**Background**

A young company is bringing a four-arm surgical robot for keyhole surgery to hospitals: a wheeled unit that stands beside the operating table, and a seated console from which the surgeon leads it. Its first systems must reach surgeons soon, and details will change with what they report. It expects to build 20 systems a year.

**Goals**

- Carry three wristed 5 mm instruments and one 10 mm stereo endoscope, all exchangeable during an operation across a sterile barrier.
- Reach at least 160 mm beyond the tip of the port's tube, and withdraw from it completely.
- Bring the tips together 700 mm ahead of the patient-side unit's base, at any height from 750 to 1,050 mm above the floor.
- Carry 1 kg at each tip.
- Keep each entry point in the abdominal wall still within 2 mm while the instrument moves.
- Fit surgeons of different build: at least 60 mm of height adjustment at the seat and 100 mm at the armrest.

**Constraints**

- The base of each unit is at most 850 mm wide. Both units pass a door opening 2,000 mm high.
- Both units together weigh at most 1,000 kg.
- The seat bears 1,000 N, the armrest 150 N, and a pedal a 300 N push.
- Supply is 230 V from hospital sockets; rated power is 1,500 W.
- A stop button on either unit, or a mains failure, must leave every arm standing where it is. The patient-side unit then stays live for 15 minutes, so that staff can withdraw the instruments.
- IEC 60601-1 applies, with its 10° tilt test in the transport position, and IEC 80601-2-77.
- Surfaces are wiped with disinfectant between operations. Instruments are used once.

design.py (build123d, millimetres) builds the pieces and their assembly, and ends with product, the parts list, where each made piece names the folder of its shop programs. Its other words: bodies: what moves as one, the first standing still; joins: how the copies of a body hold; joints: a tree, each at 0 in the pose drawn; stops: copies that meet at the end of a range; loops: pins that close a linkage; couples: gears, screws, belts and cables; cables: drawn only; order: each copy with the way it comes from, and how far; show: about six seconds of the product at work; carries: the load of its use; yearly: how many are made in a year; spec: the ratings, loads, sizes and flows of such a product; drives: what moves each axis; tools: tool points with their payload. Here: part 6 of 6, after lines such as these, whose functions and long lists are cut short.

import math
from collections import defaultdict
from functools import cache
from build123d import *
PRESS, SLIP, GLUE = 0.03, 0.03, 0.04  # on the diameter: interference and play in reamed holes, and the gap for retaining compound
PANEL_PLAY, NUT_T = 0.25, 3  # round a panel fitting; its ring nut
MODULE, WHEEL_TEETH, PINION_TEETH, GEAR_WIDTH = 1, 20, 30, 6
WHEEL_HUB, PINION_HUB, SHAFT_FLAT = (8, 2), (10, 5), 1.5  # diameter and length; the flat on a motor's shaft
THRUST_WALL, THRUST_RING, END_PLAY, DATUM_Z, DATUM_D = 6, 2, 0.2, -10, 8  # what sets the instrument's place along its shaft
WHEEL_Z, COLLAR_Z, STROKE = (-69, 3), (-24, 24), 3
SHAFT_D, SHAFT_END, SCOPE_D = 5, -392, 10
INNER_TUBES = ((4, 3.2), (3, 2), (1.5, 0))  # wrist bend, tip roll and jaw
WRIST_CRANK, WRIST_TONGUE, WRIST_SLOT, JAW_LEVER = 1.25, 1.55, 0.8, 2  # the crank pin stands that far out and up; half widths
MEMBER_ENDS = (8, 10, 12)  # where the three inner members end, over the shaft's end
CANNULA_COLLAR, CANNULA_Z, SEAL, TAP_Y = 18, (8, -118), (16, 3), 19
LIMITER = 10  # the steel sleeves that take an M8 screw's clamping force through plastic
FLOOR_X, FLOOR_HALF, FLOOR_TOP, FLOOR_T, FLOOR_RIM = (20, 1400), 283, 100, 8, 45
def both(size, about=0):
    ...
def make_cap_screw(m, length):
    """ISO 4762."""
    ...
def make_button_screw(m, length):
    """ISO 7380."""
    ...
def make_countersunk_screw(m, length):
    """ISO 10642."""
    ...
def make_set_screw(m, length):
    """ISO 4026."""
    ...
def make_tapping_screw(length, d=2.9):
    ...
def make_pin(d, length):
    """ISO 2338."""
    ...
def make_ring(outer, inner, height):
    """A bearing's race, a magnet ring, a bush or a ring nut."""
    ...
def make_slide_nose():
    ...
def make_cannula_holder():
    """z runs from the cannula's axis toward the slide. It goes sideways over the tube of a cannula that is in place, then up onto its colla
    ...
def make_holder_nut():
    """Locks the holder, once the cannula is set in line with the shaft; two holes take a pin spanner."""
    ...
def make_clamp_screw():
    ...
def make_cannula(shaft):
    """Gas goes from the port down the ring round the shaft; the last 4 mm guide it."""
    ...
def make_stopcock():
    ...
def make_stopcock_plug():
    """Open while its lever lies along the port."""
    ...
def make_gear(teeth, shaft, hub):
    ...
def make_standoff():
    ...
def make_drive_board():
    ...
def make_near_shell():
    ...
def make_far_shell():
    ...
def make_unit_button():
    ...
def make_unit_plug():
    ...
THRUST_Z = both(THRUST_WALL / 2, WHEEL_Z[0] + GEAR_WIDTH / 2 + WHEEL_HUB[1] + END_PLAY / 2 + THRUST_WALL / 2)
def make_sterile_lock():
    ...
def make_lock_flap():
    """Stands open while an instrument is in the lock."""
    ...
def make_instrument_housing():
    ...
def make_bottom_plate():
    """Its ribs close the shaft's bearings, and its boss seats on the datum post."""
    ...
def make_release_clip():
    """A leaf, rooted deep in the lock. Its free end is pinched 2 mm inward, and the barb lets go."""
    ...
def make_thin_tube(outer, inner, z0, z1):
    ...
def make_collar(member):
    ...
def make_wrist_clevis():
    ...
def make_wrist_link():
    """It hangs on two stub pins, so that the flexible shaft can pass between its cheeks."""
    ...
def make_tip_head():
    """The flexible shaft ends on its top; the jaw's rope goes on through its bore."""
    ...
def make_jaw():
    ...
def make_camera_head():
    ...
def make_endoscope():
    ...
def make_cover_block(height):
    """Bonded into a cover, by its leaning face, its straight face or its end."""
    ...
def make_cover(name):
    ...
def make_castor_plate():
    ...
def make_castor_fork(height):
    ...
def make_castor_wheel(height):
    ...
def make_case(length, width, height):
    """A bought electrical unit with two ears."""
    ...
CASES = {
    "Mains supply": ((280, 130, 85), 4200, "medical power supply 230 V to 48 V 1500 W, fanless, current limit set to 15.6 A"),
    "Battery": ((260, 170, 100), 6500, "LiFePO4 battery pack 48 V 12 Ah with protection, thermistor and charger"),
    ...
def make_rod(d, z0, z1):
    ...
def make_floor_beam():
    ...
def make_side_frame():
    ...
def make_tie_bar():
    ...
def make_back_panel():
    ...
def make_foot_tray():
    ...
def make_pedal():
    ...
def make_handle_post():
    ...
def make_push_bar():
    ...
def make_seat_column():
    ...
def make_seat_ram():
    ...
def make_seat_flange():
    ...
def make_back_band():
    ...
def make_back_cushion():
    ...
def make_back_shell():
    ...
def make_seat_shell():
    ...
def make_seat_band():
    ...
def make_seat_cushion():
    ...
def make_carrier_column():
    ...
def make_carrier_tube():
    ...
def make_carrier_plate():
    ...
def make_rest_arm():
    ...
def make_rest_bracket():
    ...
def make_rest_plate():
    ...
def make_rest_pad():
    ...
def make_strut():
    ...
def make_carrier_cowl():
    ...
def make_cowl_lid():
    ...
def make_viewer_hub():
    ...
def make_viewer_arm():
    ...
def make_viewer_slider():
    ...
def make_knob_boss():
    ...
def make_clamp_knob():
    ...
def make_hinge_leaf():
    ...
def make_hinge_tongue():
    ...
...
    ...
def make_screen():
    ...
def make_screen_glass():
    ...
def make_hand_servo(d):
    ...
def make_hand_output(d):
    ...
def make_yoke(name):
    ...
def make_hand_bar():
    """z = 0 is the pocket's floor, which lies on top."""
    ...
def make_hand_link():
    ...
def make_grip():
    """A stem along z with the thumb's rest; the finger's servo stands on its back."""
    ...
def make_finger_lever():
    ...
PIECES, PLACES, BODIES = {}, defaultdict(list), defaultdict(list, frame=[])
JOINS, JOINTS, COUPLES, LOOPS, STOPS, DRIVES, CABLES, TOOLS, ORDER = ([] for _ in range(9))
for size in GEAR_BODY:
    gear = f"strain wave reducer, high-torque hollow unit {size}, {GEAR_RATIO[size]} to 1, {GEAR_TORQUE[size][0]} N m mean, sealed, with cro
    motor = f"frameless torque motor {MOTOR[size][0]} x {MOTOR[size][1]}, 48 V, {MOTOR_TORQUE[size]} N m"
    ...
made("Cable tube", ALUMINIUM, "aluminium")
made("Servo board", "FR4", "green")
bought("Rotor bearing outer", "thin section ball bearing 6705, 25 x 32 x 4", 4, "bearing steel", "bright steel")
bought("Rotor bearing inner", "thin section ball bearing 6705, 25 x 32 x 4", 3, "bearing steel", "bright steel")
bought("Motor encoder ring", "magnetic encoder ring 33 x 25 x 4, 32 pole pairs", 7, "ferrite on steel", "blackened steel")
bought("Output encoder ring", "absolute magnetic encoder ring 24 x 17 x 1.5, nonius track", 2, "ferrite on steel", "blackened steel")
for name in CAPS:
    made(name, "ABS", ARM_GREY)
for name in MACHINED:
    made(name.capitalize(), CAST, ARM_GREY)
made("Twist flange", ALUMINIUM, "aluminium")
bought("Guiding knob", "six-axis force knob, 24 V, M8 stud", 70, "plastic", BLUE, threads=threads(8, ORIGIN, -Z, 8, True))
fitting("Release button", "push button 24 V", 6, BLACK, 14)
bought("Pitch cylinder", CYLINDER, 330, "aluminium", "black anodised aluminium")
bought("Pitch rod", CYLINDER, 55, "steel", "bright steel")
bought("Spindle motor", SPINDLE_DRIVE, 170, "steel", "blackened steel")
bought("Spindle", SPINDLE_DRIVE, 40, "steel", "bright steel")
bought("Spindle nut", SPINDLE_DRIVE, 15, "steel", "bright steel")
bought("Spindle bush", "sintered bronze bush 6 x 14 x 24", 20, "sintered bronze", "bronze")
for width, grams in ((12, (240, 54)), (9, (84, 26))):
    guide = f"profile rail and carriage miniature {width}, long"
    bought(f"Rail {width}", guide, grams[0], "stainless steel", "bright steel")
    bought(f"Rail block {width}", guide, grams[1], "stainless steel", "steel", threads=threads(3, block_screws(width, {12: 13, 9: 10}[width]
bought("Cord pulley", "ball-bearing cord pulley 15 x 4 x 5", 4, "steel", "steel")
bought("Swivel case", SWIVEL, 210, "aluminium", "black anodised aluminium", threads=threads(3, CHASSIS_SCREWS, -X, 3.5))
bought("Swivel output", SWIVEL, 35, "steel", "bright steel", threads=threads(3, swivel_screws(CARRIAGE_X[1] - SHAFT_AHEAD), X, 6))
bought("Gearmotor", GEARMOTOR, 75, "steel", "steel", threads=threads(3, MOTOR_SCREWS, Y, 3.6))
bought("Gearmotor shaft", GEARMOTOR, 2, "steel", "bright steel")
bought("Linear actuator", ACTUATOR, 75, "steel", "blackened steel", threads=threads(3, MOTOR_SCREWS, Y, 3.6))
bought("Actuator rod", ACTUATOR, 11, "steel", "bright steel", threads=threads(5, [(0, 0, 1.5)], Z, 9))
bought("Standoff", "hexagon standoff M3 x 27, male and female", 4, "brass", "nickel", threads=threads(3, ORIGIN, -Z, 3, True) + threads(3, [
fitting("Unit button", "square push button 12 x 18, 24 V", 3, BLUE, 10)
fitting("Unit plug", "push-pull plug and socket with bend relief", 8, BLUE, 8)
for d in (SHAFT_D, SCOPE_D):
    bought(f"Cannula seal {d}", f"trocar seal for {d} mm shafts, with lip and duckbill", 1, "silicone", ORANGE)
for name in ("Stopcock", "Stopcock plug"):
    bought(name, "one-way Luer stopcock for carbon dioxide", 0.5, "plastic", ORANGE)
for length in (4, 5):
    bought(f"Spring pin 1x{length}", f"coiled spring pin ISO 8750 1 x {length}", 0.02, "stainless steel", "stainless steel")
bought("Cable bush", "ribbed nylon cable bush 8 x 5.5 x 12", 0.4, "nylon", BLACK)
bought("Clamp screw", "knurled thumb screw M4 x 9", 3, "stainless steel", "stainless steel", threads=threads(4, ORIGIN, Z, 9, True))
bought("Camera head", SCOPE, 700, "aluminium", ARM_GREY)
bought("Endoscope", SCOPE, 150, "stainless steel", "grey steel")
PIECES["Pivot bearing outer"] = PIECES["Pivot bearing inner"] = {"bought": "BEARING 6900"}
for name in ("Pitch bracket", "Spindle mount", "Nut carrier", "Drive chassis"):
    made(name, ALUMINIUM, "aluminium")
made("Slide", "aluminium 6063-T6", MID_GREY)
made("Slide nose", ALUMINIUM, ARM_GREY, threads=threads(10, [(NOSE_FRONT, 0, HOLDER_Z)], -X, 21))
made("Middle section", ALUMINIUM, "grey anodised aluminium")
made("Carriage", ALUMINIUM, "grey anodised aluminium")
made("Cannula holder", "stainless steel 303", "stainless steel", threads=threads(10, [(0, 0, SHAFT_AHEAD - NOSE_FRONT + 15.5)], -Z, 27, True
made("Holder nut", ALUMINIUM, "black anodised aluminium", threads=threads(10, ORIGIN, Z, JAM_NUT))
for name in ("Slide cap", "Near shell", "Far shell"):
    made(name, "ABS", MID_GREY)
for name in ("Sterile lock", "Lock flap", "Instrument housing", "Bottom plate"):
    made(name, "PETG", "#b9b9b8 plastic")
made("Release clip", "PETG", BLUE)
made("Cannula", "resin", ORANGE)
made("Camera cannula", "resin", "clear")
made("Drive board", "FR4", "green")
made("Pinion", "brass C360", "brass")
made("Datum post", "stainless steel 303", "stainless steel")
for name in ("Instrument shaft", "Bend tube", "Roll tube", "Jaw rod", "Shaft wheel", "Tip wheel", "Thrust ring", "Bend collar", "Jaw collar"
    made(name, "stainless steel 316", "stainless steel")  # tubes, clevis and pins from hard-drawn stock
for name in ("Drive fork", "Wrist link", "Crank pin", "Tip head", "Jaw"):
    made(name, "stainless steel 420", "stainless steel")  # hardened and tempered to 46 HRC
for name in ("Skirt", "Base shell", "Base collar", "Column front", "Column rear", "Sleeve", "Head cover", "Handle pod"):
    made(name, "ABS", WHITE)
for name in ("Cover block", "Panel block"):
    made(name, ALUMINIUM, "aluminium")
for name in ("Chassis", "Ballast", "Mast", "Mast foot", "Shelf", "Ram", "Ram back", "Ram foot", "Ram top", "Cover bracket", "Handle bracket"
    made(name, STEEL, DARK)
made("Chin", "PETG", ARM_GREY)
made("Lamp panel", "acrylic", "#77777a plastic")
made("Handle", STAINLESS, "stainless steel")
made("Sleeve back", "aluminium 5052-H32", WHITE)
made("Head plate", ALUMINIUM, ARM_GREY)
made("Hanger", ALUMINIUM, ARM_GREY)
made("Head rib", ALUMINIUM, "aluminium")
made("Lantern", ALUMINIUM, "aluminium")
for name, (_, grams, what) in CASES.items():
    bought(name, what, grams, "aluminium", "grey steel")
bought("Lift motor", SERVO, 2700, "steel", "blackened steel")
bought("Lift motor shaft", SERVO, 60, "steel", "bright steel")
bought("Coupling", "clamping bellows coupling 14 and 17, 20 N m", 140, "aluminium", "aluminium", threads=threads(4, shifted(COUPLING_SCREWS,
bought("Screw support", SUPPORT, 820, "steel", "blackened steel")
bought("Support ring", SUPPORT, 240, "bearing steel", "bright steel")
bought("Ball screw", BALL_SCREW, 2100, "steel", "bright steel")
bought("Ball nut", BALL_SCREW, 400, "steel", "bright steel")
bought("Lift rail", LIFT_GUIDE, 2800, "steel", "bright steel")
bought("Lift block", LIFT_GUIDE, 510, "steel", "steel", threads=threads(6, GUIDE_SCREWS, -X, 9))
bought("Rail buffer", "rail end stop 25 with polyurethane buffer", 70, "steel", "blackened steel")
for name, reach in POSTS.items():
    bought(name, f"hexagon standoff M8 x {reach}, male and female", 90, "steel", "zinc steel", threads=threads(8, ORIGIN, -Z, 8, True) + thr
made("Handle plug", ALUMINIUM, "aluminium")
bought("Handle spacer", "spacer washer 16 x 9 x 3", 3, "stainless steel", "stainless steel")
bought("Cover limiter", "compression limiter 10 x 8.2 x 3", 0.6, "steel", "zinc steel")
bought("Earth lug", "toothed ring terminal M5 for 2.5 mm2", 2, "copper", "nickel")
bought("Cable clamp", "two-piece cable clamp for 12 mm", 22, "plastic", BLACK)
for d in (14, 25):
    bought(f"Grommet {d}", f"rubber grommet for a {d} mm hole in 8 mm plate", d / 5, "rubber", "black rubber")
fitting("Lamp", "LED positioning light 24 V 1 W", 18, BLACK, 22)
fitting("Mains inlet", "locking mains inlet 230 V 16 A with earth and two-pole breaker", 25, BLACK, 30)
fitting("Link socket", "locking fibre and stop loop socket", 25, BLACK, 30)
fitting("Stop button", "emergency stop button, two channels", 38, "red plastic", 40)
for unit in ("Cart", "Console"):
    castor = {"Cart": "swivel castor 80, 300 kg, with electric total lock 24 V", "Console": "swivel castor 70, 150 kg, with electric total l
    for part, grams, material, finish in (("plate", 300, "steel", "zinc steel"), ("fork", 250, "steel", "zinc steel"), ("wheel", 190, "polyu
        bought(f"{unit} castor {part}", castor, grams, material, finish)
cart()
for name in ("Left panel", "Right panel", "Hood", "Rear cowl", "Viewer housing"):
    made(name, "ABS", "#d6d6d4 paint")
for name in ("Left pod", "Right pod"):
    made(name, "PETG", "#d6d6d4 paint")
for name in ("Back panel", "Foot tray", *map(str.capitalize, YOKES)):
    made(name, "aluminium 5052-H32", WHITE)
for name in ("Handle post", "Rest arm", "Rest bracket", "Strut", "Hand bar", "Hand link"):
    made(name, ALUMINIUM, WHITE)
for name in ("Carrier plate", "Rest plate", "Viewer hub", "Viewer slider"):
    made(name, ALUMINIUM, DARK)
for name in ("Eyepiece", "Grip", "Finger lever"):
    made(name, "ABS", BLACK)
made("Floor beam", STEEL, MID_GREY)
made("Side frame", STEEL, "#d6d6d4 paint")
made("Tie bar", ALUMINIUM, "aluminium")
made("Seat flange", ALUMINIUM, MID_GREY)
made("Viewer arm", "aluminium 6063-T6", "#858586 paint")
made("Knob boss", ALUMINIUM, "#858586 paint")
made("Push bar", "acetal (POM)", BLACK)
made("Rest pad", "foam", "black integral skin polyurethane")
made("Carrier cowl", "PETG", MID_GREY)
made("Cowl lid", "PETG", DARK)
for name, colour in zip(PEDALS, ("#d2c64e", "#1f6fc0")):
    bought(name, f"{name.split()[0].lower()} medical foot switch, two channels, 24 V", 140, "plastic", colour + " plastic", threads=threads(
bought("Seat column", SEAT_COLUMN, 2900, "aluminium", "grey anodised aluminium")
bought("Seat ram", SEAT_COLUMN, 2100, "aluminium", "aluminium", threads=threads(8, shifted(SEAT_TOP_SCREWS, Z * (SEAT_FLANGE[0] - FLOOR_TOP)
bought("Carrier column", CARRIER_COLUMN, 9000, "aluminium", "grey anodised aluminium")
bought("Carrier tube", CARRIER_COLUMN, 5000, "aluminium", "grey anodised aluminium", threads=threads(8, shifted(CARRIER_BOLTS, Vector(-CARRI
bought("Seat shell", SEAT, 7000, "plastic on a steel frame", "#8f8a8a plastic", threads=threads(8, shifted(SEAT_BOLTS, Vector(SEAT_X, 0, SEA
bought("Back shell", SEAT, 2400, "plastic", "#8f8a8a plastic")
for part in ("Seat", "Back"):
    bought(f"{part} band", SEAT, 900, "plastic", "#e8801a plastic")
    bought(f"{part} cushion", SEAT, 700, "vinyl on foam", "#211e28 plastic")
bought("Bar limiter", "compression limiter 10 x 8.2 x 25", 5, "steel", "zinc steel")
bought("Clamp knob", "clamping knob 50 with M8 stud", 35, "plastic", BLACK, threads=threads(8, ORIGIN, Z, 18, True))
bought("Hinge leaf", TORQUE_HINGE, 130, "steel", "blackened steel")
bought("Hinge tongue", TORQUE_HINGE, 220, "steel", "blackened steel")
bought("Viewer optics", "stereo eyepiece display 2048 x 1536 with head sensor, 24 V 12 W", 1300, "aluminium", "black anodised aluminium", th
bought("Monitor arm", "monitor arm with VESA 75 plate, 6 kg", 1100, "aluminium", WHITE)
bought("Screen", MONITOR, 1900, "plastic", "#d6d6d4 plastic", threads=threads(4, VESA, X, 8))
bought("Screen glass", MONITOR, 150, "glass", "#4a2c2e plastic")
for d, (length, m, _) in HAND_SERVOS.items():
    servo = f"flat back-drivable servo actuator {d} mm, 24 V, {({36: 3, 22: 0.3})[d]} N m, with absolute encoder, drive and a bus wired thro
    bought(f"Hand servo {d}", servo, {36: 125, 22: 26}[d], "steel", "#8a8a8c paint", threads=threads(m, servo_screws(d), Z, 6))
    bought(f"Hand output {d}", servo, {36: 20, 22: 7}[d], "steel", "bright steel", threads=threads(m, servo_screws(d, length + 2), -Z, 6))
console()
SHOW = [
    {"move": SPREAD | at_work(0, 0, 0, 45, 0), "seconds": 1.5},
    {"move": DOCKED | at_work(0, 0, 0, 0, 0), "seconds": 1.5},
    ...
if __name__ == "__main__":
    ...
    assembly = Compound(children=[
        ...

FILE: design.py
        *[at * make_gear(PINION_TEETH, 4, PINION_HUB) for at in PLACES["Pinion"]],  # Pinion
        *[at * make_standoff() for at in PLACES["Standoff"]],  # Standoff
        *[at * make_drive_board() for at in PLACES["Drive board"]],  # Drive board
        *[at * make_near_shell() for at in PLACES["Near shell"]],  # Near shell
        *[at * make_unit_button() for at in PLACES["Unit button"]],  # Unit button
        *[at * make_ring(14, 10, NUT_T) for at in PLACES["Ring nut 10"]],  # Ring nut 10
        *[at * make_unit_plug() for at in PLACES["Unit plug"]],  # Unit plug
        *[at * make_ring(12, 8, NUT_T) for at in PLACES["Ring nut 8"]],  # Ring nut 8
        *[at * make_far_shell() for at in PLACES["Far shell"]],  # Far shell
        *[at * make_sterile_lock() for at in PLACES["Sterile lock"]],  # Sterile lock
        *[at * make_lock_flap() for at in PLACES["Lock flap"]],  # Lock flap
        *[at * make_instrument_housing() for at in PLACES["Instrument housing"]],  # Instrument housing
        *[at * make_thin_tube(SHAFT_D, SHAFT_D - 0.8, SHAFT_END, THRUST_Z[1] + THRUST_RING + END_PLAY / 2) for at in PLACES["Instrument shaft"]],  # Instrument shaft
        *[at * make_gear(WHEEL_TEETH, SHAFT_D, WHEEL_HUB) for at in PLACES["Shaft wheel"]],  # Shaft wheel
        *[at * make_ring(WHEEL_HUB[0], SHAFT_D + SLIP, THRUST_RING) for at in PLACES["Thrust ring"]],  # Thrust ring
        *[at * make_thin_tube(*INNER_TUBES[0], SHAFT_END + MEMBER_ENDS[0], COLLAR_Z[0] + 4) for at in PLACES["Bend tube"]],  # Bend tube
        *[at * make_collar(INNER_TUBES[0][0]) for at in PLACES["Bend collar"]],  # Bend collar
        *[at * make_thin_tube(*INNER_TUBES[1], SHAFT_END + MEMBER_ENDS[1], WHEEL_Z[1] + 8) for at in PLACES["Roll tube"]],  # Roll tube
        *[at * make_gear(WHEEL_TEETH, INNER_TUBES[1][0], WHEEL_HUB) for at in PLACES["Tip wheel"]],  # Tip wheel
        *[at * make_thin_tube(*INNER_TUBES[2], SHAFT_END + MEMBER_ENDS[2], COLLAR_Z[1] + 4) for at in PLACES["Jaw rod"]],  # Jaw rod
        *[at * make_collar(INNER_TUBES[2][0]) for at in PLACES["Jaw collar"]],  # Jaw collar
        *[at * make_bottom_plate() for at in PLACES["Bottom plate"]],  # Bottom plate
        *[at * make_release_clip() for at in PLACES["Release clip"]],  # Release clip
        *[at * make_wrist_clevis() for at in PLACES["Wrist clevis"]],  # Wrist clevis
        *[at * make_wrist_link() for at in PLACES["Wrist link"]],  # Wrist link
        *[at * make_rod(1, *both(WRIST_TONGUE)) for at in PLACES["Crank pin"]],  # Crank pin
        *[at * make_rod(1, WRIST_SLOT, SHAFT_D / 2 - 0.05) for at in PLACES["Wrist pin"]],  # Wrist pin
        *[at * make_tip_head() for at in PLACES["Tip head"]],  # Tip head
        *[at * make_jaw() for at in PLACES["Jaw"]],  # Jaw
        *[at * make_ring(1.03, 0.5, 4) for at in PLACES["Spring pin 1x4"]],  # Spring pin 1x4
        *[at * make_ring(1.03, 0.5, 5) for at in PLACES["Spring pin 1x5"]],  # Spring pin 1x5
        *[at * make_cannula_holder() for at in PLACES["Cannula holder"]],  # Cannula holder
        *[at * make_holder_nut() for at in PLACES["Holder nut"]],  # Holder nut
        *[at * make_slide_nose() for at in PLACES["Slide nose"]],  # Slide nose
        *[at * make_cannula(SHAFT_D) for at in PLACES["Cannula"]],  # Cannula
        *[at * make_ring(SEAL[0], SHAFT_D - 1, SEAL[1]) for at in PLACES["Cannula seal 5"]],  # Cannula seal 5
        *[at * make_stopcock() for at in PLACES["Stopcock"]],  # Stopcock
        *[at * make_stopcock_plug() for at in PLACES["Stopcock plug"]],  # Stopcock plug
        *[at * make_clamp_screw() for at in PLACES["Clamp screw"]],  # Clamp screw
        *[at * make_ring(22, 14, 6) for at in PLACES["Pivot bearing outer"]],  # Pivot bearing outer
        *[at * make_ring(13.8, 10, 6) for at in PLACES["Pivot bearing inner"]],  # Pivot bearing inner
        *[at * make_camera_head() for at in PLACES["Camera head"]],  # Camera head
        *[at * make_endoscope() for at in PLACES["Endoscope"]],  # Endoscope
        *[at * make_cannula(SCOPE_D) for at in PLACES["Camera cannula"]],  # Camera cannula
        *[at * make_ring(SEAL[0], SCOPE_D - 0.8, SEAL[1]) for at in PLACES["Cannula seal 10"]],  # Cannula seal 10
        *[at * make_cover("head cover") for at in PLACES["Head cover"]],  # Head cover
        *[at * make_floor_beam() for at in PLACES["Floor beam"]],  # Floor beam
        *[at * make_castor_plate() for at in PLACES["Console castor plate"]],  # Console castor plate
        *[at * make_castor_fork(FLOOR_TOP - FLOOR_T) for at in PLACES["Console castor fork"]],  # Console castor fork
        *[at * make_castor_wheel(FLOOR_TOP - FLOOR_T) for at in PLACES["Console castor wheel"]],  # Console castor wheel
        *[at * make_case(*CASES["Console supply"][0]) for at in PLACES["Console supply"]],  # Console supply
        *[at * make_carrier_column() for at in PLACES["Carrier column"]],  # Carrier column
        *[at * make_carrier_tube() for at in PLACES["Carrier tube"]],  # Carrier tube
        *[at * make_back_panel() for at in PLACES["Back panel"]],  # Back panel
        *[at * make_cover("hood") for at in PLACES["Hood"]],  # Hood
        *[at * make_tie_bar() for at in PLACES["Tie bar"]],  # Tie bar
        *[at * make_side_frame() for at in PLACES["Side frame"]],  # Side frame
        *[at * make_cover("left panel") for at in PLACES["Left panel"]],  # Left panel
        *[at * make_cover_block(40) for at in PLACES["Panel block"]],  # Panel block
        *[at * make_cover("right panel") for at in PLACES["Right panel"]],  # Right panel
        *[at * make_foot_tray() for at in PLACES["Foot tray"]],  # Foot tray
        *[at * make_pedal() for at in PLACES["Yellow pedal"]],  # Yellow pedal
        *[at * make_pedal() for at in PLACES["Blue pedal"]],  # Blue pedal
        *[at * make_cover("rear cowl") for at in PLACES["Rear cowl"]],  # Rear cowl
        *[at * make_seat_column() for at in PLACES["Seat column"]],  # Seat column
        *[at * make_seat_ram() for at in PLACES["Seat ram"]],  # Seat ram
        *[at * make_seat_flange() for at in PLACES["Seat flange"]],  # Seat flange
        *[at * make_carrier_plate() for at in PLACES["Carrier plate"]],  # Carrier plate
        *[at * make_strut() for at in PLACES["Strut"]],  # Strut
        *[at * make_rest_arm() for at in PLACES["Rest arm"]],  # Rest arm
        *[at * make_rest_bracket() for at in PLACES["Rest bracket"]],  # Rest bracket
        *[at * make_carrier_cowl() for at in PLACES["Carrier cowl"]],  # Carrier cowl
        *[at * make_cowl_lid() for at in PLACES["Cowl lid"]],  # Cowl lid
        *[at * make_viewer_hub() for at in PLACES["Viewer hub"]],  # Viewer hub
        *[at * make_viewer_arm() for at in PLACES["Viewer arm"]],  # Viewer arm
        *[at * make_knob_boss() for at in PLACES["Knob boss"]],  # Knob boss
        *[at * make_viewer_slider() for at in PLACES["Viewer slider"]],  # Viewer slider
        *[at * make_clamp_knob() for at in PLACES["Clamp knob"]],  # Clamp knob
        *[at * make_hinge_leaf() for at in PLACES["Hinge leaf"]],  # Hinge leaf
        *[at * make_hinge_tongue() for at in PLACES["Hinge tongue"]],  # Hinge tongue
        *[at * make_viewer_housing() for at in PLACES["Viewer housing"]],  # Viewer housing
        *[at * make_viewer_optics() for at in PLACES["Viewer optics"]],  # Viewer optics
        *[at * make_eyepiece() for at in PLACES["Eyepiece"]],  # Eyepiece
        *[at * make_viewer_pod(1) for at in PLACES["Right pod"]],  # Right pod
        *[at * make_viewer_pod(-1) for at in PLACES["Left pod"]],  # Left pod
        *[at * make_monitor_arm() for at in PLACES["Monitor arm"]],  # Monitor arm
        *[at * make_screen() for at in PLACES["Screen"]],  # Screen
        *[at * make_screen_glass() for at in PLACES["Screen glass"]],  # Screen glass
        *[at * make_yoke("root bracket") for at in PLACES["Root bracket"]],  # Root bracket
        *[at * make_hand_servo(36) for at in PLACES["Hand servo 36"]],  # Hand servo 36
        *[at * make_hand_output(36) for at in PLACES["Hand output 36"]],  # Hand output 36
        *[at * make_yoke("root yoke") for at in PLACES["Root yoke"]],  # Root yoke
        *[at * make_hand_bar() for at in PLACES["Hand bar"]],  # Hand bar
        *[at * make_hand_link() for at in PLACES["Hand link"]],  # Hand link
        *[at * make_hand_servo(22) for at in PLACES["Hand servo 22"]],  # Hand servo 22
        *[at * make_hand_output(22) for at in PLACES["Hand output 22"]],  # Hand output 22
        *[at * make_yoke("wrist yoke") for at in PLACES["Wrist yoke"]],  # Wrist yoke
        *[at * make_yoke("wrist bow") for at in PLACES["Wrist bow"]],  # Wrist bow
        *[at * make_grip() for at in PLACES["Grip"]],  # Grip
        *[at * make_finger_lever() for at in PLACES["Finger lever"]],  # Finger lever
        *[at * make_rest_plate() for at in PLACES["Rest plate"]],  # Rest plate
        *[at * make_rest_pad() for at in PLACES["Rest pad"]],  # Rest pad
        *[at * make_seat_shell() for at in PLACES["Seat shell"]],  # Seat shell
        *[at * make_seat_band() for at in PLACES["Seat band"]],  # Seat band
        *[at * make_seat_cushion() for at in PLACES["Seat cushion"]],  # Seat cushion
        *[at * make_back_shell() for at in PLACES["Back shell"]],  # Back shell
        *[at * make_back_band() for at in PLACES["Back band"]],  # Back band
        *[at * make_back_cushion() for at in PLACES["Back cushion"]],  # Back cushion
        *[at * make_handle_post() for at in PLACES["Handle post"]],  # Handle post
        *[at * make_push_bar() for at in PLACES["Push bar"]],  # Push bar
        *[at * make_ring(LIMITER, 8.2, 25) for at in PLACES["Bar limiter"]],  # Bar limiter
        *[at * make_button_screw(3, 10) for at in PLACES["Button screw M3x10"]],  # Button screw M3x10
        *[at * make_button_screw(4, 8) for at in PLACES["Button screw M4x8"]],  # Button screw M4x8
        *[at * make_button_screw(5, 10) for at in PLACES["Button screw M5x10"]],  # Button screw M5x10
        *[at * make_button_screw(5, 12) for at in PLACES["Button screw M5x12"]],  # Button screw M5x12
        *[at * make_button_screw(6, 20) for at in PLACES["Button screw M6x20"]],  # Button screw M6x20
        *[at * make_button_screw(6, 25) for at in PLACES["Button screw M6x25"]],  # Button screw M6x25
        *[at * make_button_screw(8, 16) for at in PLACES["Button screw M8x16"]],  # Button screw M8x16
        *[at * make_button_screw(8, 30) for at in PLACES["Button screw M8x30"]],  # Button screw M8x30
        *[at * make_button_screw(8, 40) for at in PLACES["Button screw M8x40"]],  # Button screw M8x40
        *[at * make_countersunk_screw(12, 50) for at in PLACES["Countersunk screw M12x50"]],  # Countersunk screw M12x50
        *[at * make_countersunk_screw(3, 6) for at in PLACES["Countersunk screw M3x6"]],  # Countersunk screw M3x6
        *[at * make_countersunk_screw(4, 10) for at in PLACES["Countersunk screw M4x10"]],  # Countersunk screw M4x10
        *[at * make_countersunk_screw(4, 16) for at in PLACES["Countersunk screw M4x16"]],  # Countersunk screw M4x16
        *[at * make_countersunk_screw(5, 16) for at in PLACES["Countersunk screw M5x16"]],  # Countersunk screw M5x16
        *[at * make_pin(10, 80) for at in PLACES["Pin 10x80"]],  # Pin 10x80
        *[at * make_pin(4, 14) for at in PLACES["Pin 4x14"]],  # Pin 4x14
        *[at * make_pin(6, 50) for at in PLACES["Pin 6x50"]],  # Pin 6x50
        *[at * make_pin(6, 90) for at in PLACES["Pin 6x90"]],  # Pin 6x90
        *[at * make_cap_screw(12, 40) for at in PLACES["Screw M12x40"]],  # Screw M12x40
        *[at * make_cap_screw(16, 170) for at in PLACES["Screw M16x170"]],  # Screw M16x170
        *[at * make_cap_screw(2, 8) for at in PLACES["Screw M2x8"]],  # Screw M2x8
        *[at * make_cap_screw(3, 10) for at in PLACES["Screw M3x10"]],  # Screw M3x10
        *[at * make_cap_screw(3, 55) for at in PLACES["Screw M3x55"]],  # Screw M3x55
        *[at * make_cap_screw(3, 6) for at in PLACES["Screw M3x6"]],  # Screw M3x6
        *[at * make_cap_screw(3, 8) for at in PLACES["Screw M3x8"]],  # Screw M3x8
        *[at * make_cap_screw(4, 10) for at in PLACES["Screw M4x10"]],  # Screw M4x10
        *[at * make_cap_screw(4, 12) for at in PLACES["Screw M4x12"]],  # Screw M4x12
        *[at * make_cap_screw(4, 16) for at in PLACES["Screw M4x16"]],  # Screw M4x16
        *[at * make_cap_screw(5, 10) for at in PLACES["Screw M5x10"]],  # Screw M5x10
        *[at * make_cap_screw(5, 16) for at in PLACES["Screw M5x16"]],  # Screw M5x16
        *[at * make_cap_screw(5, 40) for at in PLACES["Screw M5x40"]],  # Screw M5x40
        *[at * make_cap_screw(6, 12) for at in PLACES["Screw M6x12"]],  # Screw M6x12
        *[at * make_cap_screw(6, 16) for at in PLACES["Screw M6x16"]],  # Screw M6x16
        *[at * make_cap_screw(6, 20) for at in PLACES["Screw M6x20"]],  # Screw M6x20
        *[at * make_cap_screw(6, 45) for at in PLACES["Screw M6x45"]],  # Screw M6x45
        *[at * make_cap_screw(6, 50) for at in PLACES["Screw M6x50"]],  # Screw M6x50
        *[at * make_cap_screw(8, 12) for at in PLACES["Screw M8x12"]],  # Screw M8x12
        *[at * make_cap_screw(8, 16) for at in PLACES["Screw M8x16"]],  # Screw M8x16
        *[at * make_cap_screw(8, 18) for at in PLACES["Screw M8x18"]],  # Screw M8x18
        *[at * make_cap_screw(8, 20) for at in PLACES["Screw M8x20"]],  # Screw M8x20
        *[at * make_cap_screw(8, 25) for at in PLACES["Screw M8x25"]],  # Screw M8x25
        *[at * make_cap_screw(8, 30) for at in PLACES["Screw M8x30"]],  # Screw M8x30
        *[at * make_cap_screw(8, 40) for at in PLACES["Screw M8x40"]],  # Screw M8x40
        *[at * make_cap_screw(8, 55) for at in PLACES["Screw M8x55"]],  # Screw M8x55
        *[at * make_set_screw(3, 4) for at in PLACES["Set screw M3x4"]],  # Set screw M3x4
        *[at * make_tapping_screw(13) for at in PLACES["Tapping screw 2.9x13"]],  # Tapping screw 2.9x13
    ])

product = {
    "name": "Four-arm surgical robot with console",
    "yearly": 20,
    "pieces": PIECES,
    "bodies": BODIES,
    "joins": JOINS,
    "joints": JOINTS,
    "couples": COUPLES,
    "loops": LOOPS,
    "stops": STOPS,
    "drives": DRIVES,
    "tools": TOOLS,
    # Electrics
    # Cart:
    #   230 V 16 A: inlet with two-pole breaker -> mains supply. Earth (green): inlet -> stud on the chassis; a core of the trunk -> stud on the head; the bus's screen -> each link.
    #   48 V 15.6 A: mains supply, limited to 750 W and backed by the battery -> contactor -> lift drive (20 A peak), and by the trunk -> distributor -> one hybrid bus an arm.
    #   24 V 20 A: converter, fed from the contactor's input terminals -> computer, lamps, castor locks, and in each bus the stop loop, logic, spindle drives, swivels and drive boards.
    #   CAN: computer -> lift drive, and by the trunk -> distributor -> each bus. The stop loop goes from the safety relay to the trunk with the lift drive's 48 V.
    #   Each rail of a bus is fused at 3 A and has a return contact of its own, which its plugs bear. The supplies' heat, about 110 W, leaves through the chassis plate.
    #   Lift motor, its brake and encoder: lift drive, by the orange cable.
    #   A1 to A6 and yaw: each motor (red lead, 3 A, 6 A peak) on the three half bridges of its own servo board, its brake (blue lead) switched there from the 24 V stop loop;
    #   the board reads both encoder rings; the bus goes from board to board through the hollow joints.
    #   Guiding knob: the yaw board's input. Release button: the A2 board's input.
    #   Pitch cylinder, spindle motor and swivel: their own drives, brakes and encoders, on the bus; the black loop takes it to the drive unit.
    #   Two gear motors and two linear actuators with encoders, two buttons: drive board, by the red ribbons.
    #   Stop button, and the console's by the link socket (yellow cables): safety relay; it opens the contactor and the stop loop, and every brake closes.
    # Console:
    #   230 V: inlet with two-pole breaker -> console supply. Earth (green): inlet -> stud through back panel and floor.
    #   24 V 25 A: -> computer, castor locks, both lifting columns, viewer, screen and the fourteen hand servos with their own drives and encoders, on one bus.
    #   Pedals, tray buttons and stop button: the computer's safety inputs. The columns run only while a button is held, and the controller keeps 150 between seat and armrest.
    "cables": CABLES,
    "order": ORDER,
    "show": SHOW,
    "carries": [{"on": ["Seat cushion-1"], "newtons": 1000}, {"on": ["Rest pad-1"], "newtons": 150}],
    "spec": {"grams": 900000, "volts": 230, "watts": 1500},
}
